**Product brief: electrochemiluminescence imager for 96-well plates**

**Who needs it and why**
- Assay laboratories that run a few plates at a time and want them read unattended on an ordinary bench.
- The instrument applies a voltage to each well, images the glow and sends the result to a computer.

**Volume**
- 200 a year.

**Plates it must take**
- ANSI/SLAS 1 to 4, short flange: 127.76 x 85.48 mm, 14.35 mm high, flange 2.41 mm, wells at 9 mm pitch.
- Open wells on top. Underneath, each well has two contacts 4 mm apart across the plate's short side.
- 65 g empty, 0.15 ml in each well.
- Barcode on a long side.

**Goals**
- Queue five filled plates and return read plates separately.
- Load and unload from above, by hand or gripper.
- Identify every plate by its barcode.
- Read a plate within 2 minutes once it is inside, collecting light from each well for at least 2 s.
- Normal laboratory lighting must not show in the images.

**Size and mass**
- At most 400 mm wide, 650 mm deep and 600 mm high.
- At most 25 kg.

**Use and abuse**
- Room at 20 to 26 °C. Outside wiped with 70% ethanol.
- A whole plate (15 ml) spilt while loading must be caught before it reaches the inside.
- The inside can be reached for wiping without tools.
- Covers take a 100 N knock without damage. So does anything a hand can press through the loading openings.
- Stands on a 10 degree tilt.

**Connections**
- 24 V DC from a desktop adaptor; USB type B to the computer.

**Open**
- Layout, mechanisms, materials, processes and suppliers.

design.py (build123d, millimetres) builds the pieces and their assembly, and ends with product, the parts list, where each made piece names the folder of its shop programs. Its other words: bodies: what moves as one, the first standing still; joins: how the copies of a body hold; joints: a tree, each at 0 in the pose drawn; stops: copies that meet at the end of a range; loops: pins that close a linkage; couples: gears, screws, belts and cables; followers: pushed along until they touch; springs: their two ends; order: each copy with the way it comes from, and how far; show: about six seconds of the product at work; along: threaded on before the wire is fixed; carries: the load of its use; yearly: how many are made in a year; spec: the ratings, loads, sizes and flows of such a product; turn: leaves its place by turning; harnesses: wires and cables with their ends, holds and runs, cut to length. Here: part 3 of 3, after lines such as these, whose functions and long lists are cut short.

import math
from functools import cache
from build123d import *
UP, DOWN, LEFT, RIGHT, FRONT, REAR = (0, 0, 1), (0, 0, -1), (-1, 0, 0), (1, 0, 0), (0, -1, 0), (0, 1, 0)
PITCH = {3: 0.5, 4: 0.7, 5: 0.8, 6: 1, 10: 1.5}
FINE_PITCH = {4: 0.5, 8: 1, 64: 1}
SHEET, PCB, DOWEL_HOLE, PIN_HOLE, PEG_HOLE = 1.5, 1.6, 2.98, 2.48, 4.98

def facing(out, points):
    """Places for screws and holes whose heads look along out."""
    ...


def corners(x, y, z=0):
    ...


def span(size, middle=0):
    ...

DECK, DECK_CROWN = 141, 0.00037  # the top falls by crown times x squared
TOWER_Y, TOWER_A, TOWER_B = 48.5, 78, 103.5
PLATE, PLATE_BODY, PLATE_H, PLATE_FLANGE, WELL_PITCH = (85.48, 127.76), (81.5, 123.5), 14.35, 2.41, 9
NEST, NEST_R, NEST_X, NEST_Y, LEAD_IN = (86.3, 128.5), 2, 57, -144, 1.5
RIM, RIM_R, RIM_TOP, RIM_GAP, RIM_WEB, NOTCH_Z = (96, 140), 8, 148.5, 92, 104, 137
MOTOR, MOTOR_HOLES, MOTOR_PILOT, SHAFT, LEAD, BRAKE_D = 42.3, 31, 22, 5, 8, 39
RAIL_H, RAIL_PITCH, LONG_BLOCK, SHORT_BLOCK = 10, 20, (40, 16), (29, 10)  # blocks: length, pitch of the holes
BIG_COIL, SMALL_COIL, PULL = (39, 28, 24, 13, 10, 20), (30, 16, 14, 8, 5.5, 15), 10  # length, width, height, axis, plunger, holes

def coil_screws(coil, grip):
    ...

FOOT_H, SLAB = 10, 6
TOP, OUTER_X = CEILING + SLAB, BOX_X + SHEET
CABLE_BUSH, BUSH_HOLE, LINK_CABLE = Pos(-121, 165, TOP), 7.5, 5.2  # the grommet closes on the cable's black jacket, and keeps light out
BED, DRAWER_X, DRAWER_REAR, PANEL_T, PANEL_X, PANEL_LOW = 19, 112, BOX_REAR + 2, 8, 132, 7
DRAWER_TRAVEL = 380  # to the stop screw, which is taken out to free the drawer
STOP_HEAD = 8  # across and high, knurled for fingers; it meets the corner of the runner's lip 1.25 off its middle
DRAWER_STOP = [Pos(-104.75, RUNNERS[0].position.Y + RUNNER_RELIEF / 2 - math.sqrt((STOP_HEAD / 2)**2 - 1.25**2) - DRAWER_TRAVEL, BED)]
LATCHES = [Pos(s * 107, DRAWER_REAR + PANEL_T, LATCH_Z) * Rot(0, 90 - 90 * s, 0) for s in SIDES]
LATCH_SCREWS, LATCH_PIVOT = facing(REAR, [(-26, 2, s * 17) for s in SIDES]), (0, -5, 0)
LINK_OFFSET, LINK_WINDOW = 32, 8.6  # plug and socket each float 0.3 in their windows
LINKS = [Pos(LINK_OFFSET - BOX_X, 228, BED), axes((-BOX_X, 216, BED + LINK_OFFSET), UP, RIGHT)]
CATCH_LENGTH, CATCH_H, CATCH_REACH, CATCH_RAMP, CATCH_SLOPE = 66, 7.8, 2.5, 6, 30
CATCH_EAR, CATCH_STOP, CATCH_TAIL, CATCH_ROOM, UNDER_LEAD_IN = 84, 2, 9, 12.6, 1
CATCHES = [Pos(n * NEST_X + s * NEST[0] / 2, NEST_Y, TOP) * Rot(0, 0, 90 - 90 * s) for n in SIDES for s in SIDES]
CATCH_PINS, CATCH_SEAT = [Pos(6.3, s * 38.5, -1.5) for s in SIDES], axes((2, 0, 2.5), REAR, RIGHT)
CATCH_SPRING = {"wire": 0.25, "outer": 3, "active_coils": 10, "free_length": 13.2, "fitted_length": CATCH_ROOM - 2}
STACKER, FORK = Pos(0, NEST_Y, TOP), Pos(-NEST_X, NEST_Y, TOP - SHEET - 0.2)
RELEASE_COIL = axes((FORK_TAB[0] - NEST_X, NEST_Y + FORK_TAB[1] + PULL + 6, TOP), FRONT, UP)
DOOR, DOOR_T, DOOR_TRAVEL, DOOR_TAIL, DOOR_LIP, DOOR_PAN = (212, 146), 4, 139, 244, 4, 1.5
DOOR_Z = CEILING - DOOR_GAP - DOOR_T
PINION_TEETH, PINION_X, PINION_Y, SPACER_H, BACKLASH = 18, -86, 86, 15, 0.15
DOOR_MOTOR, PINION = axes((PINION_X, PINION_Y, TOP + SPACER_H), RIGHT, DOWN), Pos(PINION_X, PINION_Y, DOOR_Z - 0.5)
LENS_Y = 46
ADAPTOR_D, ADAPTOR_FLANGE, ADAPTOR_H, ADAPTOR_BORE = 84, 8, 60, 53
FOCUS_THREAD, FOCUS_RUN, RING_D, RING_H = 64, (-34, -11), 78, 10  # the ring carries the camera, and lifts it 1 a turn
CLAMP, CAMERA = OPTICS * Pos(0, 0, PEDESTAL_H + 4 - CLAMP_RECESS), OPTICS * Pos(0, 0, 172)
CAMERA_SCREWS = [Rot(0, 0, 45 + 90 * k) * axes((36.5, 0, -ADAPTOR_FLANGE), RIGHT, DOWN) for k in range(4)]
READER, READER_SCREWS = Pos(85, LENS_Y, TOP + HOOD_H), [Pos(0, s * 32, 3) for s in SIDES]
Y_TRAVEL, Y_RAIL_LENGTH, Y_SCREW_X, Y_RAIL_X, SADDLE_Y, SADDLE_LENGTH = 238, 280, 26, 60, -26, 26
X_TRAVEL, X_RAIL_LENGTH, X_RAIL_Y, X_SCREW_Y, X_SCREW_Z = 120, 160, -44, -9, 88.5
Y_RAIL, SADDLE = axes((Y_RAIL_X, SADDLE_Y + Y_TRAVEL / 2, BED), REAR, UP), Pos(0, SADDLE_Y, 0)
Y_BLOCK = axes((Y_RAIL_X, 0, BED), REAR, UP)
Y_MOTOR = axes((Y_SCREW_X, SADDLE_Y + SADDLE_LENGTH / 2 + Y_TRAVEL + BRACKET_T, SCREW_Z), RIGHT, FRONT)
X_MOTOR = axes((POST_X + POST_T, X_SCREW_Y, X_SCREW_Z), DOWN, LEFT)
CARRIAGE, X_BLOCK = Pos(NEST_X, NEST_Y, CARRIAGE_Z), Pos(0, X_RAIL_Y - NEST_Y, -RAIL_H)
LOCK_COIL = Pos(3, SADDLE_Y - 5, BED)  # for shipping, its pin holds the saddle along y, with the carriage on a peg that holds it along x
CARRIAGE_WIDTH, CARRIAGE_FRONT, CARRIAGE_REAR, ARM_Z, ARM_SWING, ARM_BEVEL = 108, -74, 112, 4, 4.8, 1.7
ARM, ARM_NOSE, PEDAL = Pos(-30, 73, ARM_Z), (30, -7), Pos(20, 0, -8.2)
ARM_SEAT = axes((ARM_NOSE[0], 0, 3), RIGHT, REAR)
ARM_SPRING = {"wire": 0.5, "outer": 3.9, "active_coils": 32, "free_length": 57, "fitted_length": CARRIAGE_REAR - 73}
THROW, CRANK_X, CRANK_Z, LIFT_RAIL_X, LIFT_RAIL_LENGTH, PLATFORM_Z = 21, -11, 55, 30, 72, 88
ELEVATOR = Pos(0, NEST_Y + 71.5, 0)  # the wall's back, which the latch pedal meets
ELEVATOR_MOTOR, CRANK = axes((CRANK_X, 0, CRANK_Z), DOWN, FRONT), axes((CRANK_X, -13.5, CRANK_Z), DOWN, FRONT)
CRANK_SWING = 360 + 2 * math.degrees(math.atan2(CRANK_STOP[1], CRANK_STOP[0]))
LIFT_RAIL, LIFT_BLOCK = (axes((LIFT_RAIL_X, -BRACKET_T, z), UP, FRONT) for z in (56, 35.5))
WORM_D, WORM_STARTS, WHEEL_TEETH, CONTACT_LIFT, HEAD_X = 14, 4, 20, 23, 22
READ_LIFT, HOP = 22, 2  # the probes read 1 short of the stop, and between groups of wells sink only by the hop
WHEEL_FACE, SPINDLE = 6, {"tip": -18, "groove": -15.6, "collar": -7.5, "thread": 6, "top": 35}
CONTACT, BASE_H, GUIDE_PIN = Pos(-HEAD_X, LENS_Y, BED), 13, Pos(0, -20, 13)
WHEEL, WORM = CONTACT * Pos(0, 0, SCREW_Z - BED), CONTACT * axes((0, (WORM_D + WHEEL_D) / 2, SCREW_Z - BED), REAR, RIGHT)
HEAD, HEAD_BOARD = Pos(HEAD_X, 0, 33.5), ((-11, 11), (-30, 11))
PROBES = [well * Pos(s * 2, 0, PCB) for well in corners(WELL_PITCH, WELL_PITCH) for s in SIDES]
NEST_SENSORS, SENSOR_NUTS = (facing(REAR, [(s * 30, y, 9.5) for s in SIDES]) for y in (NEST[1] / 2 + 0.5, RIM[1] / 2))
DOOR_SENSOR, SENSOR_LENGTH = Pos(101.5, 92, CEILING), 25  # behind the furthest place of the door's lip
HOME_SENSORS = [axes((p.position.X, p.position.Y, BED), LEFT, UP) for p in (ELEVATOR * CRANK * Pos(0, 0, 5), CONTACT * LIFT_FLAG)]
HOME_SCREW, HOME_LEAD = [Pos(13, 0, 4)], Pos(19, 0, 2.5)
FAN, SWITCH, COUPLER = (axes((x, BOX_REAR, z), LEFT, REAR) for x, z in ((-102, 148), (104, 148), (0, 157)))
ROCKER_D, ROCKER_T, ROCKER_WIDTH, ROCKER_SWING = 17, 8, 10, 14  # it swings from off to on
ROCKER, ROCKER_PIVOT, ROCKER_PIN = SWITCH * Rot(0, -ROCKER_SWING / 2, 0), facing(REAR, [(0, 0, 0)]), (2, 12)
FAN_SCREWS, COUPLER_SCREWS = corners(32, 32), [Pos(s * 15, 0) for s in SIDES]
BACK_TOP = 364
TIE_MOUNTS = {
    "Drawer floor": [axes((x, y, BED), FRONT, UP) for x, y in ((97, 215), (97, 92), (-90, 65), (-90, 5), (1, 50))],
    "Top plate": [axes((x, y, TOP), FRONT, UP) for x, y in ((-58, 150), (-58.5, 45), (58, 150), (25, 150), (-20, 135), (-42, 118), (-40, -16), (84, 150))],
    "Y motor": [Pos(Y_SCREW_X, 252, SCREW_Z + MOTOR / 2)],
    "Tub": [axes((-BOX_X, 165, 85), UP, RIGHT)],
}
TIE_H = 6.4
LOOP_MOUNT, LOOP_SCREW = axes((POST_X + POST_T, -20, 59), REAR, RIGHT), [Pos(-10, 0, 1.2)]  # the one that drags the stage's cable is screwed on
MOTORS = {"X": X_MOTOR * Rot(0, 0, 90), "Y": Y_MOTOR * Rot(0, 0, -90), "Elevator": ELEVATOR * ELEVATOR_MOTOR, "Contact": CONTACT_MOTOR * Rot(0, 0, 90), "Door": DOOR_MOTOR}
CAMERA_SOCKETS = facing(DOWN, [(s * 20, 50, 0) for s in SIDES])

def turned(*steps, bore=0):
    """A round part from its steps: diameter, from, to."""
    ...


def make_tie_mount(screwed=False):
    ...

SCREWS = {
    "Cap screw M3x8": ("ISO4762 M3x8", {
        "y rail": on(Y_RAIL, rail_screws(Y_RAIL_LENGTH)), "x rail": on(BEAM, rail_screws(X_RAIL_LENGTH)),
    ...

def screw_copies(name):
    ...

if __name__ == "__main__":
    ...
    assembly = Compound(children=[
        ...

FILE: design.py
        *[p * make_tie_mount() for places in TIE_MOUNTS.values() for p in places],  # Tie mount
        LOOP_MOUNT * make_tie_mount(True),  # Screwed tie mount
        *[p * turned((3, -6, 0), (STOP_HEAD, 0, STOP_HEAD)) for p in DRAWER_STOP],  # Drawer stop
        *screw_copies("Cap screw M3x8"),  # Cap screw M3x8
        *screw_copies("Cap screw M3x10"),  # Cap screw M3x10
        *screw_copies("Cap screw M3x12"),  # Cap screw M3x12
        *screw_copies("Cap screw M3x16"),  # Cap screw M3x16
        *screw_copies("Cap screw M4x12"),  # Cap screw M4x12
        *screw_copies("Cap screw M4x16"),  # Cap screw M4x16
        *screw_copies("Button screw M3x6"),  # Button screw M3x6
        *screw_copies("Fork screw, thread lock"),  # Fork screw, thread lock
        *screw_copies("Button screw M3x8"),  # Button screw M3x8
        *screw_copies("Sunk screw M3x8, thread lock"),  # Sunk screw M3x8, thread lock
        *screw_copies("Sunk screw M3x10"),  # Sunk screw M3x10
        *screw_copies("Guide screw"),  # Guide screw
        *screw_copies("Sunk screw M3x12"),  # Sunk screw M3x12
        *screw_copies("Set screw M3x4, thread lock"),  # Set screw M3x4, thread lock
        *screw_copies("Set screw M4x8, thread lock"),  # Set screw M4x8, thread lock
        *screw_copies("Tower screw"),  # Tower screw
        *screw_copies("Fan screw"),  # Fan screw
    ])


def one(*names):
    return [name if name[-1].isdigit() or name[0] == "@" else f"{name}-1" for name in names]


def several(name, last, first=1):
    return [f"{name}-{k}" for k in range(first, last + 1)]


def screws(*uses):
    """The screws that hold these things: the name and place of each."""
    numbered = ((name, enumerate(((use, p) for use, places in kind[1].items() for p in places), 1)) for name, kind in SCREWS.items())
    return {f"{name}-{k}": p for name, copies in numbered for k, (use, p) in copies if use in uses}


def point(place, *offset):
    return [round(v, 3) for v in (place * Pos(*offset)).position]


def way(place, direction=UP):
    return [round(v, 4) for v in (place * Pos(*direction)).position - place.position]


def put(names, side=None, travel=40):
    return {"put": one(*names.split(", ")) if isinstance(names, str) else names, **({"from": side, "travel": travel} if side else {})}


def fasten(*uses):
    """One step for each direction from which these screws go in."""
    steps = {}
    for name, place in screws(*uses).items():
        steps.setdefault(tuple(way(place)), []).append(name)
    return [put(names, side, float(SCREWS[names[0].rpartition("-")[0]][0].split("x")[1]) + 2) for side, names in steps.items()]


def group(name, *steps):
    return {"group": name, "steps": steps}


def made(material, finish, *names):
    return {name: {"folder": name.lower().replace(" ", "_"), "material": material, "finish": finish} for name in names}


def unit(bought, material, finish, grams, threads=()):
    return {"bought": bought, "material": material, "finish": finish, "grams": grams, "threads": threads}


def thread(d, places, start, end, male=False, pitch=None):
    return [{"male": male, "d": d, "pitch": pitch or PITCH[d], "from": point(p, 0, 0, start), "to": point(p, 0, 0, end)} for p in places]


def fine_thread(d, start, end, male=False):
    return thread(d, [Pos()], start, end, male, FINE_PITCH[d])


def stepper(name, bought, grams, screw=0):
    body = {f"{name} motor": unit(bought, "laminated steel", "black paint", grams, thread(3, corners(MOTOR_HOLES, MOTOR_HOLES), 0, -4.5))}
    if not screw:
        return {**body, f"{name} motor shaft": unit(bought, "stainless steel 303", "ground steel", 8)}
    return {**body, f"{name} lead screw": unit(bought, "stainless steel 304", "rolled steel", screw // 3, thread(8, [Pos()], 3, screw, True, 2)),
            f"{name} nut": unit(bought, "brass", "brass", 14, thread(8, [Pos()], -10, 5, pitch=2))}


def rail(name, length, slider):
    bought = f"profile rail and carriage miniature 9, {'long' if slider == LONG_BLOCK else 'standard'}, {length} long"
    return {f"{name} rail": unit(bought, "bearing steel", "ground steel", round(0.38 * length)),
            f"{name} rail block": unit(bought, "bearing steel", "ground steel", round(0.6 * slider[0]), thread(3, corners(slider[1], 15, RAIL_H), 0, -3))}


def joint(name, kind, base, place, axis=UP, limits=None, **more):
    return {"name": name, "type": kind, "on": base, "moves": name, "at": point(place), "axis": way(place, axis), **({"range": limits} if limits else {}), **more}


def mounts(*bases):
    listed = [base for base, places in TIE_MOUNTS.items() for _ in places]
    return [f"Tie mount-{k}" for k, base in enumerate(listed, 1) if base in bases]


def end(copy, by, place, out=UP, **more):
    return {"on": one(copy)[0], "by": by, "at": point(place), "out": way(place, out), **more}


def motor_end(name, length):
    return end(f"{name} motor", "JST PH 6", MOTORS[name] * Pos(0, -MOTOR / 2, 5.5 - length), FRONT, row=way(MOTORS[name], RIGHT))


def wires(first, second, nets, size, amps, pins=range(1, 8), start=1):
    colours = ("red", "black", "blue", "green", "white", "yellow", "brown")
    return [[net, f"{first}.{k}", f"{second}.{pin}", f"{size} {colour}", amps] for k, (net, pin, colour) in enumerate(zip(nets.split(), pins, colours), start)]


def windings(ref, name, size="AWG26"):
    return wires(ref, "motor", " ".join(f"{name}_{coil}" for coil in ("B2", "B1", "A1", "A2")), size, 1, (1, 3, 4, 6))


def sensor_wires(ref, supply, **signals):
    """Three pins of the plug for each sensor."""
    return [wire for k, (name, net) in enumerate(signals.items()) for wire in wires(ref, name, f"{supply} GND {net}", "AWG28", 0.015, start=3 * k + 1)]


def harness(name, board, after, ends, runs, conductors, **holds):
    """In a run, J1, J2 and so on are plugs on the board, and T1, T2 the tie mounts."""
    named, places = {stop for run in runs for stop in run if isinstance(stop, str)}, sum(TIE_MOUNTS.values(), [])
    plugs = {ref: {"board": f"{board} board-1", "ref": ref, "keyed": "labelled", **ends.get(ref, {})} for ref in sorted(named) if ref[0] == "J"}
    ties = {f"T{k}": {"tie": f"Tie mount-{k}", "at": point(p, 0, 0, TIE_H), "along": way(p, RIGHT)} for k, p in enumerate(places, 1) if f"T{k}" in named}
    return {"name": name, "after": after, "ends": ends | plugs, "holds": ties | holds, "runs": runs, "wires": conductors}

LINK_CORES = {"+24V_DRAWER": "red", "GND": "black", "TO_DRAWER": "blue", "FROM_DRAWER": "green", "DRAWER_IN": "white"}
HARNESSES = [
    harness("X motor", "Drawer", "@bridge", {"motor": motor_end("X", 34)},
            [["J2", 110, [-8, 215, 62], "T14", 115, [85, 250, 45], "T1", 125, "T2"], {"via": ["T2", 225, [95, -64, 43], "post"], "cover": "braid"},
             ["post", 78, [102, 10, 50], "motor"]], windings("J2", "X", "AWG26 silicone"),
            post={"tie": "Screwed tie mount-1", "at": point(LOOP_MOUNT, 0, 0, TIE_H), "along": REAR}),
    harness("Y motor", "Drawer", "Drawer board-1", {"motor": motor_end("Y", 40)}, [["J3", 85, [-20, 245, 46], "motor"]], windings("J3", "Y")),
    harness("Elevator", "Drawer", "Drawer board-1",
            {"motor": motor_end("Elevator", 40), "lock": end("Lock solenoid", "lead", LOCK_COIL * Pos(-SMALL_COIL[0], 0, 8), LEFT),
             "brake": end("Elevator motor", "lead", MOTORS["Elevator"] * Pos(0, -BRAKE_D / 2, -52), FRONT),
             "down": end("Home sensor-1", "lead", HOME_SENSORS[0] * HOME_LEAD, RIGHT), "home": end("Home sensor-2", "lead", HOME_SENSORS[1] * HOME_LEAD, RIGHT)},
            [["J4", 75, [-84, 100, 39], "T3", 62, "T4", 95, [-70, -38, 48], "motor"], ["J6", 80, [-84, 92, 32], "T3"], ["J8", 60, [-80, 88, 38], "T3"],
             ["T4", 90, [-70, -28, 27], "lock"], ["T4", 90, [-70, -22, 48], "brake"], ["T4", 140, [-75, -75, 24], "down"], ["T3", 70, [-80, 28, 23], "home"]],
            windings("J4", "ELEVATOR") + wires("J6", "lock", "+24V LOCK", "AWG26", 0.2) + wires("J6", "brake", "+24V BRAKE", "AWG26", 0.2, start=3)
            + sensor_wires("J8", "+12V", down="ELEVATOR_DOWN", home="PROBES_DOWN")),
    harness("Contact motor", "Drawer", "Drawer board-1", {"motor": motor_end("Contact", 34)}, [["J5", 100, [-66, 125, 60], "motor"]], windings("J5", "CONTACT")),
    harness("Contacts", "Drawer", "Drawer board-1", {"head": {"board": "Contact board-1", "ref": "J1"}}, [["J7", 65, [-4, 82, 38], "T5", 92, [0, -4, 38], "head"]],
            wires("J7", "head", "WELL1 WELL2 COUNTER ALIGN GND WELL4 WELL3", "AWG28 silicone", 0.24)),  # four wells of 0.06 A share the counter line
    harness("Drawer plug", "Drawer", "Drawer plug-1", {"plug": end("Drawer plug", "lead", LINKS[0] * Pos(0, 7, LINK_OFFSET), REAR)},
            [["J1", 95, [-74, 225, 52], [-84, 254, 51], "plug"]], wires("J1", "plug", "+24V GND TO_DRAWER FROM_DRAWER GND", "AWG24", 1.2)),
    harness("Drawer socket", "Control", "Tie mount-10", {"socket": end("Drawer socket", "lead", LINKS[1] * Pos(0, 7, LINK_OFFSET), REAR), "J10": {"fitted_in_place": True}},
            [["J10", 145, [-90, 183, 180], "grommet", 35.1, "T15", 78, [-116, 175, 55], "socket"]], [],
            grommet={"by": "Cable grommet-1", "at": point(CABLE_BUSH, 0, 0, -SLAB / 2), "along": DOWN})
    | {"cables": [{"kind": "5x0.25 cable", "d": LINK_CABLE, "from": "J10", "to": "socket",
                   "cores": [[net, str(pin), str(pin), colour, 1.2] for pin, (net, colour) in enumerate(LINK_CORES.items(), 1)]}]},
    harness("Door", "Control", "Tie mount-10", {"motor": motor_end("Door", 34), "coil": end("Release solenoid", "lead", RELEASE_COIL * Pos(-BIG_COIL[0], 8, 10), LEFT)},
            [["J4", 65, [-48, 175, 148], "T6", 75, [-78, 132, 155], "motor"], ["J5", 85, [-35, 168, 146], "T6", 107, "T7", 40, "coil"]],
            windings("J4", "DOOR") + wires("J5", "coil", "+24V_RELEASE RELEASE", "AWG26", 1)),
    harness("Sensors", "Control", "Tie mount-10",
            {"door": end("Door sensor", "lead", DOOR_SENSOR * Pos(0, 0, SENSOR_LENGTH)),
             **{side: end(f"Nest sensor-{k + 1}", "lead", STACKER * NEST_SENSORS[k] * Pos(0, 0, SENSOR_LENGTH)) for k, side in enumerate(("left", "right"))}},
            [["J11", 120, [-25, 175, 158], "T11", 155, [-52, 60, 142], "T12", 45, "left"], ["T12", 95, [0, -28, 134], "right"],
             ["J11", 150, [55, 205, 160], "T13", 90, [92, 108, 160], "door"]],
            sensor_wires("J11", "+24V_AUX", left="INPUT_PLATE", right="OUTPUT_PLATE", door="DOOR_SHUT")),
    harness("Fan", "Control", "Tie mount-10", {"fan": end("Fan", "lead", FAN * Pos(-20, 8, -6.5), LEFT)}, [["J6", 80, [-45, 258, 156], "fan"]], wires("J6", "fan", "+24V_AUX FAN", "AWG26", 0.05)),
    harness("Power switch", "Control", "Tie mount-10", {"switch": end("Power switch", "spade 4.8", SWITCH * Pos(0, 0, -12), DOWN, row=RIGHT, pitch=7)},
            [["J3", 105, [70, 218, 160], "switch"]], wires("J3", "switch", "FUSED SWITCHED", "AWG18", 5)),
    harness("Reader", "Control", "Tie mount-10", {"reader": end("Barcode reader", "lead", READER * Pos(-13, 26, 15), REAR)},
            [["J9", 55, [54, 172, 146], "T8", 105, "reader"]], wires("J9", "reader", "+5V GND TO_READER FROM_READER", "AWG26", 0.2)),
    harness("Camera power", "Control", "Tie mount-10", {"camera": end("Camera", "Micro-Fit 2x1", CAMERA * CAMERA_SOCKETS[1], row=RIGHT)},
            [["J8", 55, [26, 172, 148], "T9", 185, [21, 112, 190], "camera"]], wires("J8", "camera", "+24V_CAMERA GND", "AWG22", 2.5)),
    harness("Light", "Control", "@cover", {"light": {"board": "Light board-1", "ref": "J1", "after": "Light board-1"}},
            [["J7", 245, [55, 120, 195], [75, 50, 228], "tape", 140, [50, -22, 170], [12, -28, 170], "light"]], wires("J7", "light", "+24V_AUX>+24V LIGHT", "AWG28", 0.03),
            tape={"by": "tape", "on": "Main cover-1", "at": [85, 12, 217], "along": [0, -0.6, -0.8]}),
    harness("Camera USB", "Control", "Tie mount-10",
            {"camera": end("Camera", "USB-B", CAMERA * CAMERA_SOCKETS[0], row=RIGHT), "panel": end("Camera socket", "lead", COUPLER * Pos(0, 0, -24 - SHEET), DOWN)},
            [["camera", 175, [-20, 103, 160], "T10", 125, [-8, 185, 165], "panel"]], [])
    | {"cables": [{"kind": "USB cable", "d": 4, "from": "camera", "to": "panel", "amps": 0.1}]},
]

DOOR_OPEN = math.degrees(DOOR_TRAVEL / (PINION_TEETH / 2))
WORM_TURN = 360 / PITCH[10] * WHEEL_TEETH / WORM_STARTS  # degrees of the worm for each millimetre; a hop takes 0.6 s at 720 rpm
TURN = 360 / LEAD  # degrees of a stage motor for each millimetre
UNLOCKED = {"shipping lock": PULL}
OFF_PEG = UNLOCKED | {"y drive": 5 * TURN}

product = {
    "name": "Electrochemiluminescence microplate imager",
    "yearly": 200,
    "pieces": {
        **made("ABS V0", "#6b6a66 paint", "Main cover", "Right tower shell", "Left tower shell"),
        **made("ABS V0", "#1e1e20 plastic", "Rear cover", "Right louvre", "Left louvre"),
        **made("resin", "#c9cbd6 paint", "Right brow", "Left brow"),
        **made("PC", "clear", "Light strip"),
        **made("aluminium 5052-H32", "black anodised", "Tub", "Back plate", "Rear panel", "Link bracket", "Door baffle"),
        **made("aluminium 6061-T6", "black anodised", "Top plate", "Front wall", "Keeper", "Stacker frame", "Door", "Motor spacer", "Lens clamp",
               "Drawer floor", "End panel", "Motor bracket", "Saddle", "Stage post", "Stage beam", "Carriage", "Nut bracket",
               "Latch arm", "Elevator wall", "Yoke", "Platform", "Lift base"),
        **made("mild steel S235", "zinc steel", "Crank"),  # its nose is the target of the inductive home sensor
        **made("aluminium A356", "black paint", "Pedestal"),
        **made("acetal (POM)", "black plastic", "Runner", "Door guide", "Door sill", "Reader hood", "Screw steady", "Contact platform"),
        **made("stainless steel 303", "stainless steel", "Catch", "Worm"),
        **made("stainless steel 304", "stainless steel", "Release fork", "Catch spring", "Latch spring"),
        **made("brass C360", "brass", "Door pinion"),
        **made("foam", "black foam", "Panel gasket", "Reader gasket"),
        **made("FR4", "green", "Control board", "Drawer board", "Contact board", "Light board"),
        "Contact arm": {"folder": "contact_arm", "material": "acetal (POM)", "finish": "black plastic", "threads": thread(10, [Pos(0, 0, HEAD.position.Z)], 0, -8)},
        "Geared screw": {"folder": "geared_screw", "material": "phosphor bronze", "finish": "bronze", "threads": thread(10, [Pos()], SPINDLE["thread"], SPINDLE["top"], True)},
        "Camera adaptor": {"folder": "camera_adaptor", "material": "aluminium 6061-T6", "finish": "black anodised", "threads": fine_thread(FOCUS_THREAD, *FOCUS_RUN, True)},
        "Focus ring": {"folder": "focus_ring", "material": "aluminium 6061-T6", "finish": "black anodised", "threads": fine_thread(FOCUS_THREAD, 0, RING_H)},
        **{name: {"bought": standard} for name, (standard, _) in SCREWS.items()},
        "Insert": {"bought": "INSERT M3x4"}, "Nut": {"bought": "ISO4032 M3"}, "Retaining clip": {"bought": "DIN6799 5"},
        "Dowel": {"bought": "ISO2338 3x14"}, "Catch pin": {"bought": "ISO2338 2.5x8"}, "Drawer pin": {"bought": "ISO2338 3x20"}, "Parking peg": {"bought": "ISO2338 5x35"},
        "Flag pin": {"bought": "ISO2338 3x26"},
        **stepper("Y", "NEMA 17 stepper, 40 long, 1 A, with Tr8 x 8 x 300 screw, nut and PH socket", 274, 300),
        **stepper("X", "NEMA 17 stepper, 34 long, 0.8 A, with Tr8 x 8 x 150 screw, nut and PH socket", 220, 150),
        **stepper("Elevator", "NEMA 17 stepper, 40 long, 1 A, 0.42 N m, with PH socket and spring-applied brake 0.32 N m, 24 V 5 W", 380),
        **stepper("Contact", "NEMA 17 stepper, 34 long, 0.8 A, 0.26 N m, with PH socket", 220),
        **stepper("Door", "NEMA 17 stepper, 34 long, 0.8 A, 0.26 N m, with PH socket", 220),
        **rail("Y", Y_RAIL_LENGTH, LONG_BLOCK), **rail("X", X_RAIL_LENGTH, LONG_BLOCK), **rail("Elevator", LIFT_RAIL_LENGTH, SHORT_BLOCK),
        "Release solenoid": unit(big := "pull solenoid 24 V 24 W, 25% duty, with return spring, stroke 10, 6 N", "steel", "zinc steel", 110, thread(3, coil_screws(BIG_COIL, 0), 0, -3)),
        "Release plunger": unit(big, "steel", "zinc steel", 18, thread(3, facing(RIGHT, [(PULL + 6, 0, BIG_COIL[3])]), 0, -6)),
        "Lock solenoid": unit(small := "pull solenoid 24 V 5 W with return spring, stroke 10, 0.8 N", "steel", "zinc steel", 30, thread(3, coil_screws(SMALL_COIL, 0), 0, -3)),
        "Lock plunger": unit(small, "steel", "zinc steel", 5),
        "Drawer latch": unit(latch := "lift-and-turn compression latch, over centre, adjustable grip, with shaft seal and flange gasket, 15 N", "zinc", "black paint", 45),
        "Drawer latch pawl": unit(latch, "steel", "blackened steel", 12),
        "Drawer latch lever": unit(latch, "zinc", "black paint", 12),
        "Probe": unit(probe := "spring contact probe 1.7 x 22, stroke 2, 0.25 N, gold plated, in a solder-tail receptacle", "brass", "gold", 0.2),
        "Probe tip": unit(probe, "brass", "gold", 0.05),
        "Camera": unit("cooled CCD camera with Peltier cooler and fan, USB, 24 V 60 W", "aluminium", "black paint", 2600, thread(4, CAMERA_SCREWS, -ADAPTOR_FLANGE, -ADAPTOR_FLANGE - 10)),
        "Lens": unit("telecentric relay lens in a flanged barrel, field 20 x 20", "glass and aluminium", "black paint", 1100),
        "Barcode reader": unit("fixed barcode reader, serial, 5 V 1 W", "zinc", "black paint", 120),
        "Fan": unit("axial fan 40 x 40 x 10, 24 V 1.2 W", "PBT", "black plastic", 17),
        "Power switch": unit(power := "snap-in rocker switch 21 x 15, 10 A, over centre, 4 N", "PA6", "black plastic", 4),
        "Power switch rocker": unit(power, "PA6", "black plastic", 1),
        "Camera socket": unit("panel USB-B socket with lead", "PVC", "black plastic", 15, thread(3, COUPLER_SCREWS, 0, -8)),
        "Drawer plug": unit("floating blind-mate panel plug, 5 ways, 5 A, ground pin first, sense pin last", "PA6", "black plastic", 2),
        "Drawer socket": unit("floating blind-mate panel receptacle, 5 ways, 5 A", "PA6", "black plastic", 2),
        "Barcode mirror": unit("right-angle prism mirror 10 x 10 x 60, aluminised", "glass", "chrome", 7.5),
        "Light pipe": unit("press-fit light pipe 2.6 x 12", "PC", "clear", 0.1),
        "Nest sensor": unit("diffuse photoelectric sensor M4 x 0.5, range 10, NPN, 24 V 0.3 W", "stainless steel", "stainless steel", 3, fine_thread(4, 0, SENSOR_LENGTH, True)),
        "Door sensor": unit("inductive sensor M8 x 1, flush, range 0.8 on aluminium, NPN, 24 V 0.3 W", "stainless steel", "stainless steel", 8, fine_thread(8, 0, SENSOR_LENGTH, True)),
        "Nest sensor nut": unit("lock nut M4 x 0.5", "stainless steel", "stainless steel", 0.5, fine_thread(4, 0, 2.2)),
        "Door sensor nut": unit("lock nut M8 x 1", "stainless steel", "stainless steel", 3, fine_thread(8, 0, 4)),
        "Home sensor": unit("flat inductive sensor 8 x 23, range 2, NPN, no lamp, 12 V 0.2 W", "PBT", "black plastic", 2),
        "Tie mount": unit("self-adhesive cable tie mount 12 x 12", "PA6", "black plastic", 0.3),
        "Screwed tie mount": unit("screw-on cable tie mount 12 x 20", "PA6", "black plastic", 0.4),
        "Cable grommet": unit("rubber grommet 7.5 x 5.2 for a 6 mm panel", "rubber", "black rubber", 0.3),
        "Foot": unit("conical instrument foot 20 x 10, rubber on an M6 x 15 steel stud", "rubber", "black rubber", 8.5, thread(6, [Pos()], 0, -15, True)),
        "Standoff": unit("board pillar M3 x 6 with a 6 mm stud", "brass", "brass", 1.4, thread(3, [Pos()], 0, -6, True) + thread(3, [Pos()], 6, 0.8)),
        "Latch pivot": unit("pivot screw M3 with a 4 x 6 shoulder, thread lock", "steel", "blackened steel", 1.7, thread(3, [Pos()], 0, -4, True)),
        "Drawer stop": unit("knurled thumb screw M3 x 6, head 8 x 8", "stainless steel", "stainless steel", 3.5, thread(3, [Pos()], 0, -6, True)),
        "Guide pin": unit("shoulder screw 6 x 40, M5, ISO 7379, 12.9", "steel", "ground steel", 13, thread(5, [Pos()], 0, -9.5, True)),
        "Cam follower": unit("needle cam follower 10 x 7, M3 stud, thread lock", "bearing steel", "ground steel", 4.5, thread(3, [Pos()], 0, -8, True)),
        "Bush": unit("polymer collar bearing 6 x 8 x 8", "plastic", "grey plastic", 0.4),
        "Microplate": unit("96-well electrode plate, ANSI/SLAS", "PS", "white plastic", 65),
    },
    "bodies": {
        "frame": one("Tub"),
        "drawer": [*one("Drawer floor", "End panel", "Panel gasket", "Drawer board", "Link bracket", "Drawer plug", "Y motor", "Y rail", "Screw steady", "Lock solenoid",
                        "Elevator wall", "Elevator motor", "Elevator rail", "Contact motor", "Lift base", "Bush", "Guide pin", "Dowel-3", "Drawer stop"),
                   *several("Drawer latch", 2), *several("Home sensor", 2), *several("Motor bracket", 2), *several("Standoff", 8, 5), *mounts("Drawer floor", "Y motor"),
                   *screws("y rail", "lift rail", "y motor", "elevator motor", "contact motor", "end panel", "drawer board", "plug bracket", "latches", "lock",
                           "y bracket", "contact bracket", "steady", "elevator", "lift base", "home sensors")],
        "rocker": one("Power switch rocker"),
        "left pawl": ["Drawer latch pawl-1"], "right pawl": ["Drawer latch pawl-2"],
        "left lever": ["Drawer latch lever-1"], "right lever": ["Drawer latch lever-2"],
        "shipping lock": one("Lock plunger"),
        "y drive": one("Y lead screw"),
        "stage y": [*one("Saddle", "Y nut", "Y rail block", "Stage post", "Stage beam", "X rail", "X motor", "Dowel-1", "Screwed tie mount"),
                    *screws("y nut", "saddle", "post", "beam", "x rail", "x motor", "loop")],
        "x drive": one("X lead screw"),
        "stage x": [*one("Carriage", "Barcode mirror", "X nut", "X rail block", "Nut bracket", "Latch pivot", "Latch spring"), *screws("x nut", "carriage")],
        "plate latch": one("Latch arm", "Dowel-2"),
        "plate": one("Microplate"),
        "crank": [*one("Elevator motor shaft", "Crank", "Cam follower"), *screws("crank")],
        "elevator": [*one("Yoke", "Elevator rail block"), *several("Platform", 2), *screws("yoke", "platforms")],
        "worm": [*one("Contact motor shaft", "Worm"), *screws("worm")],
        "geared screw": one("Geared screw", "Retaining clip"),
        "contact lift": [*one("Contact arm", "Flag pin", "Contact board", "Contact platform", "Light pipe"), *several("Probe", 8), *screws("head")],
        **{f"probe {k}": [f"Probe tip-{k}"] for k in range(1, 9)},
        "door drive": [*one("Door motor shaft", "Door pinion"), *screws("pinion")],
        "door": one("Door"),
        "release": [*one("Release fork", "Release plunger"), *screws("fork")],
        **{f"catch {k}": [f"Catch-{k}", *several("Catch pin", 2 * k if k < 3 else 0, 2 * k - 1)] for k in range(1, 5)},
    },
    "joins": [
        # The knurled inserts are set hot
        *[[insert, "Main cover-1", "press"] for insert in several("Insert", 4)], *[[insert, "Rear cover-1", "press"] for insert in several("Insert", 6, 5)],
        *[[*one(f"{side} {a}", b.format(side)), "glue"] for side in ("Left", "Right") for a, b in (("tower shell", "{} louvre"), ("brow", "{} louvre"), ("tower shell", "Light strip"))],
        ["Left tower shell-1", "Right tower shell-1", "glue"], ["Left louvre-1", "Right louvre-1", "glue"],
        ["Door baffle-1", "Top plate-1", "glue"], ["Panel gasket-1", "End panel-1", "glue"],
        ["Barcode mirror-1", "Carriage-1", "glue"], ["Light pipe-1", "Contact platform-1", "press"],
        # The screwed seams of the dark box are bedded in black silicone
        ["Front wall-1", "Tub-1", "glue"], ["Top plate-1", "Tub-1", "glue"], ["Top plate-1", "Front wall-1", "glue"],
        *[[pin, "Front wall-1", "press"] for pin in (*several("Drawer pin", 2), "Parking peg-1")],
        *[[f"Dowel-{k}", f"{seat}-1", "press"] for k, seat in enumerate(("Stage beam", "Latch arm", "Elevator wall"), 1)],
        *[[f"Catch pin-{k}", f"Catch-{(k + 1) // 2}", "press"] for k in range(1, 5)], ["Bush-1", "Lift base-1", "press"], ["Flag pin-1", "Contact arm-1", "press"],
        *[[name, "Contact board-1", "solder"] for name in several("Probe", 8)],
        ["Power switch-1", "Rear panel-1", "snap"], ["Drawer plug-1", "Link bracket-1", "snap"], ["Drawer socket-1", "Link bracket-2", "snap"],
        *[[mount, f"{base}-1", "glue"] for base in TIE_MOUNTS for mount in mounts(base)],
        ["Cable grommet-1", "Top plate-1", "snap"], ["Retaining clip-1", "Geared screw-1", "snap"],
    ],
    "joints": [
        # The controller moves the stage only with the door shut, the elevator down and the probes clear, and parks it before the drawer is pulled
        joint("drawer", "slide", "frame", Pos(0, 0, BED), REAR, [0, DRAWER_TRAVEL], after={"left lever": 90, "right lever": 90, "left pawl": 90, "right pawl": 90}),
        *[hinge for k, side in enumerate(("left", "right"), 1) for hinge in (
            joint(f"{side} pawl", "hinge", "drawer", LATCHES[k - 1] * Pos(0, -12), REAR, [0, 90], after={f"{side} lever": 90}, holds_by=[f"Drawer latch-{k}", f"Drawer latch pawl-{k}"]),
            joint(f"{side} lever", "hinge", f"{side} pawl", LATCHES[k - 1] * Pos(LATCH_PIVOT), DOWN, [0, 90], holds_by=[f"Drawer latch pawl-{k}", f"Drawer latch lever-{k}"]))],
        joint("rocker", "hinge", "frame", ROCKER, REAR, [0, ROCKER_SWING], holds_by=one("Power switch", "Power switch rocker")),
        joint("shipping lock", "slide", "drawer", LOCK_COIL * Pos(0, 0, SMALL_COIL[3]), LEFT, [0, PULL]),
        joint("y drive", "hinge", "drawer", Y_MOTOR, UP, [0, Y_TRAVEL * TURN], after=UNLOCKED),
        joint("stage y", "slide", "drawer", SADDLE * Y_BLOCK, RIGHT, [0, Y_TRAVEL], after=UNLOCKED),
        joint("x drive", "hinge", "stage y", X_MOTOR, UP, [TURN * x for x in span(X_TRAVEL, -NEST_X)], after=OFF_PEG),
        joint("stage x", "slide", "stage y", CARRIAGE * X_BLOCK, RIGHT, span(X_TRAVEL, -NEST_X), after=OFF_PEG),
        # The arm meets the plate at ARM_SWING; it goes on for 0.7 degrees and slides the plate 0.4 under the lip
        joint("plate latch", "hinge", "stage x", CARRIAGE * ARM, DOWN, [0, ARM_SWING]),
        joint("plate", "slide", "stage x", CARRIAGE, UP, [0, 2 * THROW], lifts_off=True, after={"door drive": DOOR_OPEN}),
        joint("crank", "hinge", "drawer", ELEVATOR * CRANK, UP, [0, CRANK_SWING], after={"door drive": DOOR_OPEN}, holds_by=one("Elevator motor", "Elevator motor shaft")),
        joint("elevator", "slide", "drawer", ELEVATOR * LIFT_BLOCK, RIGHT, [0, 2 * THROW]),
        joint("worm", "hinge", "drawer", WORM, DOWN, [0, CONTACT_LIFT * WORM_TURN]),
        joint("geared screw", "hinge", "drawer", WHEEL, DOWN),
        joint("contact lift", "slide", "drawer", CONTACT * GUIDE_PIN, UP, [0, CONTACT_LIFT]),
        *[joint(f"probe {k}", "slide", "contact lift", CONTACT * HEAD * p * Pos(0, 0, 14), DOWN, [0, 2]) for k, p in enumerate(PROBES, 1)],
        joint("door drive", "hinge", "frame", PINION, DOWN, [0, DOOR_OPEN]),
        joint("door", "slide", "frame", Pos(0, NEST_Y, DOOR_Z), REAR, [0, DOOR_TRAVEL]),
        joint("release", "slide", "frame", RELEASE_COIL * Pos(0, 0, BIG_COIL[3]), LEFT, [0, PULL]),
        *[joint(f"catch {k}", "slide", "frame", p, RIGHT, [0, CATCH_ROOM - CATCH_TAIL]) for k, p in enumerate(CATCHES, 1)],
    ],
    "stops": [
        {"joint": name, "at": at, "between": one(*pair)} for name, at, *pair in (
            ("drawer", 0, "Drawer floor", "Front wall"), ("drawer", DRAWER_TRAVEL, "Drawer stop", "Runner"),
            ("rocker", 0, "Power switch rocker", "Power switch"), ("rocker", ROCKER_SWING, "Power switch rocker", "Power switch"),
            ("stage y", 0, "Saddle", "Screw steady"), ("stage y", Y_TRAVEL, "Saddle", "Motor bracket"),
            ("stage x", -X_TRAVEL / 2 - NEST_X, "X rail block", "Dowel-1"), ("stage x", X_TRAVEL / 2 - NEST_X, "X rail block", "Stage post"),
            ("crank", 0, "Crank", "Dowel-3"), ("crank", CRANK_SWING, "Crank", "Dowel-3"),
            ("contact lift", 0, "Contact arm", "Lift base"), ("contact lift", CONTACT_LIFT, "Contact arm", "Guide pin"),
            ("door", 0, "Door", "Door guide"), ("door", DOOR_TRAVEL, "Door", "Door guide"),
            ("release", 0, "Release fork", "Top plate"), ("release", PULL, "Release plunger", "Release solenoid"))
    ],
    "loops": [{"between": ["elevator", "crank"], "type": "slot", "at": point(ELEVATOR * CRANK, THROW, 0, 15), "axis": REAR, "along": RIGHT}],
    "couples": [
        {"follows": "stage y", "drive": "y drive", "ratio": 1 / TURN, "between": one("Y nut", "Y lead screw"), "starts": 4},
        {"follows": "stage x", "drive": "x drive", "ratio": 1 / TURN, "between": one("X nut", "X lead screw"), "starts": 4},
        {"follows": "door", "drive": "door drive", "ratio": DOOR_TRAVEL / DOOR_OPEN, "between": one("Door", "Door pinion")},
        {"follows": "geared screw", "drive": "worm", "ratio": WORM_STARTS / WHEEL_TEETH, "between": one("Geared screw", "Worm")},
        {"follows": "contact lift", "drive": "geared screw", "ratio": PITCH[10] / 360, "between": one("Contact arm", "Geared screw")},
    ],
    "followers": [
        {"joint": "plate", "between": one("Microplate", "Platform-2"), "toward": -1},
        {"joint": "plate latch", "between": one("Dowel-2", "Elevator wall"), "toward": 1},
        *[{"joint": f"catch {k}", "between": [f"Catch pin-{2 * k}", "Release fork-1"], "toward": -1} for k in (1, 2)],
        *[{"joint": f"catch {k}", "between": [f"Catch-{k}", "Microplate-1"], "toward": -1} for k in (3, 4)],
        *[{"joint": f"probe {k}", "between": [f"Probe tip-{k}", "Microplate-1"], "toward": -1} for k in range(1, 9)],
    ],
    "springs": [
        *[{"copy": f"Catch spring-{k}", "from": [f"catch {k}", point(p * CATCH_SEAT)], "to": ["frame", point(p * CATCH_SEAT, 0, 0, CATCH_SPRING["fitted_length"])]}
          for k, p in enumerate(CATCHES, 1)],
        {"copy": "Latch spring-1", "from": ["plate latch", point(CARRIAGE * ARM * ARM_SEAT)], "to": ["stage x", point(CARRIAGE * ARM * ARM_SEAT, 0, 0, ARM_SPRING["fitted_length"])]},
    ],
    "harnesses": HARNESSES,
    "order": [
        put("Tub"), put(several("Runner", 2), UP, 130), *fasten("runners"), put(several("Foot", 4), DOWN), put("Front wall", FRONT), *fasten("front wall"),
        put("Drawer pin-1, Drawer pin-2, Parking peg", FRONT), put(several("Keeper", 2), REAR), *fasten("keepers"),
        put("Link bracket-2", UP, 100), *fasten("socket bracket"), put(several("Nut", 2), RIGHT, 10), put("Drawer socket", REAR), put(mounts("Tub"), RIGHT),
        group("elevator", put("Elevator wall"), put("Dowel-3", FRONT), put("Elevator motor, Elevator motor shaft", REAR), *fasten("elevator motor"),
              put("Elevator rail", FRONT), *fasten("lift rail"), put("Elevator rail block", DOWN), put("Crank", FRONT), *fasten("crank"), put("Cam follower", FRONT),
              put("Yoke", FRONT), *fasten("yoke"), put(several("Platform", 2), UP), *fasten("platforms")),
        group("contact head", put("Contact board"), put("Contact platform", UP), put("Light pipe", UP), *[put(f"Probe-{k}, Probe tip-{k}", UP) for k in range(1, 9)]),
        group("contact lift", put("Lift base"), put("Bush", UP), put("Geared screw", UP), {"put": ["Retaining clip-1"], "path": [[0, 18, 0]]},
              put("Contact arm", UP), put("Flag pin", UP), put("Guide pin", UP, 60), put("@contact head", UP), *fasten("head")),
        group("worm drive", put("Contact motor, Contact motor shaft"), put("Worm", RIGHT), *fasten("worm"), put("Motor bracket-2", RIGHT), *fasten("contact motor")),
        # The contact arm and both lead nuts are screwed on, not pushed
        group("y nut", put("Saddle"), put("Y nut", REAR), *fasten("y nut")),
        group("y drive", put("Y motor, Y lead screw"), put("Motor bracket", FRONT, 310), *fasten("y motor"), put("@y nut", FRONT, 60)),
        group("carriage", put("Carriage"), put("Barcode mirror", UP), put("Latch arm", UP), put("Dowel-2", UP), put("Latch pivot", UP), put("Latch spring", REAR, 45)),
        group("x nut", put("Nut bracket"), put("X nut", RIGHT), *fasten("x nut")),
        group("bridge", put("Stage beam"), put("X rail", UP), *fasten("x rail"), put("Dowel-1", UP), put("X rail block", RIGHT, 60), put("Stage post", RIGHT), *fasten("beam"),
              put("X motor, X lead screw", RIGHT, 160), *fasten("x motor"), put("Screwed tie mount", RIGHT), *fasten("loop"),
              put("@x nut", LEFT, 170), put("@carriage", FRONT), *fasten("carriage")),
        group("end panel", put("End panel"), put("Panel gasket", FRONT)),
        group("drawer", put("Drawer floor"), put(several("Home sensor", 2), UP), *fasten("home sensors"), put(mounts("Drawer floor"), UP),
              put("Y rail", UP), *fasten("y rail"), put("Y rail block", FRONT, 50),
              put("@y drive", UP), *fasten("y bracket", "saddle"), put("Screw steady", FRONT), *fasten("steady"), put("Lock solenoid, Lock plunger", LEFT), *fasten("lock"),
              put("@elevator", UP, 80), *fasten("elevator"), put("@contact lift", UP), *fasten("lift base"), put("@worm drive", REAR), *fasten("contact bracket"),
              put(several("Standoff", 8, 5), UP), put("Drawer board", UP), *fasten("drawer board"),
              put("Link bracket", UP), *fasten("plug bracket"), put("Drawer plug", FRONT, 12), put(mounts("Y motor"), UP), put("@bridge", UP, 70), *fasten("post"),
              put("@end panel", REAR), *fasten("end panel"), put("Microplate", UP)),  # in use the plate comes through the left nest
        put("@drawer", REAR, 540),
        *[{**put(f"Drawer latch-{k}, Drawer latch pawl-{k}, Drawer latch lever-{k}", REAR), "turn": {"at": point(p, 14, 0, 0), "axis": way(p), "angle": -40}}
          for k, p in enumerate(LATCHES, 1)],
        *fasten("latches"), put("Drawer stop", UP, 8),
        # The stacker lies upside down until the top plate is screwed to it and shuts the catches in
        group("stacker", put("Stacker frame"), put(several("Nest sensor", 2), REAR), put(several("Nest sensor nut", 2), REAR),
              *[step for k in range(1, 5) for step in (
                  group(f"catch {k}", put(f"Catch-{k}"), *[put(several("Catch pin", 2 * k, 2 * k - 1), DOWN)] * (k < 3), put(f"Catch spring-{k}", way(CATCHES[k - 1], RIGHT))),
                  put(f"@catch {k}", DOWN))]),
        group("door drive", put("Door motor, Door motor shaft"), put("Door pinion", DOWN), *fasten("pinion"), put("Motor spacer", DOWN), *fasten("door motor")),
        group("release", put("Release solenoid, Release plunger"), put("Release fork", FRONT), *fasten("fork")),
        group("camera", put("Camera"), put("Camera adaptor", DOWN), *fasten("camera"), put("Focus ring", DOWN)),
        group("hood", put("Reader hood"), put("Reader gasket-1", DOWN), put("Reader gasket-2", UP)),
        group("rear panel", put("Rear panel"), put("Fan", FRONT), *fasten("fan"), put("Power switch, Power switch rocker", REAR),
              put("Camera socket", FRONT), *fasten("coupler")),
        group("top", put("Top plate"), put("Cable grommet", UP), put("@release", UP), *fasten("release"), put("@stacker", UP), *fasten("stacker"),
              put("Door baffle", DOWN), put("Door", DOWN), put(several("Door guide", 2), DOWN), *fasten("guides"), *fasten("guide middles"), put("Door sill", DOWN), *fasten("sill"),
              put("@door drive", UP), *fasten("spacer"), put("Door sensor", UP), put("Door sensor nut", UP)),
        put("@top", UP), *fasten("top plate"),
        put("Pedestal", UP, 60), *fasten("pedestal"), put("Lens", UP, 110), put("Lens clamp", UP, 80), *fasten("clamp"), put("@camera", UP, 70), *fasten("focus"),
        put("@hood", UP), *fasten("hood"), put("Barcode reader", UP), *fasten("reader"), put("@rear panel", UP), *fasten("rear panel"),
        put(several("Standoff", 4), UP, 10), {"put": ["Control board-1"], "path": [[0, 0, 2.5], [0, -35, 0], [0, 0, 60]]}, *fasten("control board"), put(mounts("Top plate"), UP, 60),
        group("tower", put("Right tower shell"), put("Right louvre", LEFT, 90), put("Right brow", RIGHT), put("Light strip", LEFT), put("Light board", LEFT),
              put("Left louvre", LEFT), put("Left tower shell", LEFT, 90), put("Left brow", LEFT)),
        group("cover", put("Main cover"), put(several("Insert", 4), DOWN, 10), put("@tower", UP), *fasten("tower"), put("Back plate", DOWN, BACK_TOP),
              {"put": list(screws("back plate")), "path": [[0, 0, -8], [0, -80, -BACK_TOP]]}),
        put("@cover", UP, 460), *fasten("nose"), {"put": list(screws("legs")), "path": [[0, 0, 8], [0, 60, 30], [0, 0, BACK_TOP]]},
        group("rear cover", put("Rear cover"), put(several("Insert", 6, 5), DOWN, 10)), put("@rear cover", REAR, 260), *fasten("rear cover"),
    ],
    "show": [
        {"move": {"rocker": ROCKER_SWING}, "seconds": 0.2},
        {"light": True, "seconds": 0.2},
        {"move": UNLOCKED, "seconds": 0.2},
        {"move": {"y drive": (LENS_Y - NEST_Y + WELL_PITCH) * TURN}, "seconds": 0.6},
        {"move": {"x drive": (3 * WELL_PITCH - NEST_X) * TURN}, "seconds": 0.2},
        {"move": {"worm": READ_LIFT * WORM_TURN}, "seconds": 0.4},
        {"move": {"worm": (READ_LIFT - HOP) * WORM_TURN}, "seconds": 0.2},
        {"move": {"x drive": (WELL_PITCH - NEST_X) * TURN}, "seconds": 0.2},
        {"move": {"worm": READ_LIFT * WORM_TURN}, "seconds": 0.2},
        {"move": {"worm": 0}, "seconds": 0.4},
        {"move": {"x drive": 0}, "seconds": 0.2},
        {"move": {"y drive": 0}, "seconds": 0.6},
        {"move": {"door drive": DOOR_OPEN}, "seconds": 1.2},
        {"move": {"crank": 180}, "seconds": 1.8},
    ],
    "carries": [{"on": several("Catch", last, last - 1), "newtons": 4} for last in (2, 4)],  # five filled plates in each nest
    "spec": {
        # The watts are those at the mains, ahead of the 24 V adaptor
        "size": [330, 580, 530], "grams": 20200, "volts": 24, "watts": 155, "range_c": [20, 26], "wetted": ["Microplate-1"], "meets": ["water"],
        "mates": [["Stacker frame-1", "SBS nest"], ["Microplate-1", "SBS plate"], ["Microplate-1", "wells 96"]],
        "loads": [{"on": "Right tower shell-1", "newtons": 100, "way": LEFT, "at": [TOWER_A, TOWER_Y, 480]},
                  {"on": "Rear cover-1", "newtons": 100, "way": DOWN, "at": [0, 208, 233.5]}, {"on": "Door-1", "newtons": 100, "way": DOWN, "at": [NEST_X, NEST_Y, DOOR_Z + DOOR_T]}],
        "work": [
            {"drive": "y drive", "by": "motor", "out": "stage y", "travel": Y_TRAVEL, "newtons": 25, "rated": 420},
            {"drive": "x drive", "by": "motor", "out": "stage x", "travel": X_TRAVEL, "newtons": 10, "rated": 260},
            {"drive": "crank", "by": "motor", "out": "elevator", "travel": 2 * THROW, "newtons": 14, "rated": 420},
            {"drive": "worm", "by": "motor", "out": "contact lift", "travel": CONTACT_LIFT, "newtons": 5, "rated": 260},
            {"drive": "door drive", "by": "motor", "out": "door", "travel": DOOR_TRAVEL, "newtons": 8, "rated": 260},
        ],

        "acts": [
            {"act": "key press", "joint": "rocker", "from": 0, "to": ROCKER_SWING, "grip": "Power switch rocker-1", "at": point(ROCKER, 6, 0, ROCKER_T / 2), "hold": "Tub-1",
             "by": [["Power switch-1", "Power switch rocker-1"]], "curve": [[0, 0], [0.5, 3], [3, 4], [9, 0], [13, -1], [ROCKER_SWING, 4]], "source": "worked"},
            {"act": "plate in nest", "mate": "SBS plate", "at": [-NEST_X, NEST_Y, RIM_TOP], "hold": "Stacker frame-1", "by": ["weight"],
             "curve": [[0, -0.64], [17, -0.64], [RIM_TOP - TOP - CATCH_H, 0]], "source": "worked"},
            {"act": "plate grip", "mate": "SBS plate", "at": [NEST_X, NEST_Y, DECK], "hold": "Stacker frame-1", "by": ["weight"],
             "curve": [[0, 0], [1, 6], [20, 6]], "source": "worked"},  # the squeeze of the fingers
            {"act": "lid latch", "joint": "right lever", "from": 0, "to": 90, "grip": "Drawer latch lever-2", "at": point(LATCHES[1], -35, -2, 0), "hold": "End panel-1",
             "by": [["Drawer latch pawl-2", "Drawer latch lever-2"]], "curve": [[0, 0], [8, 15], [25, 3], [90, 1]], "source": "worked"},
            {"act": "turn the raised lever", "joint": "right pawl", "from": 0, "to": 90, "grip": "Drawer latch lever-2", "at": point(LATCHES[1], -28, 0, 0), "hold": "End panel-1",
             "by": [["Drawer latch-2", "Drawer latch pawl-2"], "grease"], "curve": [[0, 0], [5, 17], [90, 14]], "source": "worked"},
            {"act": "drawer", "joint": "drawer", "from": 0, "to": 300, "grip": "Drawer latch lever-2", "at": point(LATCHES[1], -28, 0, 0), "hold": "Tub-1",
             "by": [["Drawer floor-1", "Runner-1"], ["Drawer floor-1", "Runner-2"], "Drawer plug-1"],
             "curve": [[0, 0], [3, 19], [8, 11], [300, 11]], "source": "worked"},
        ],
    },
}
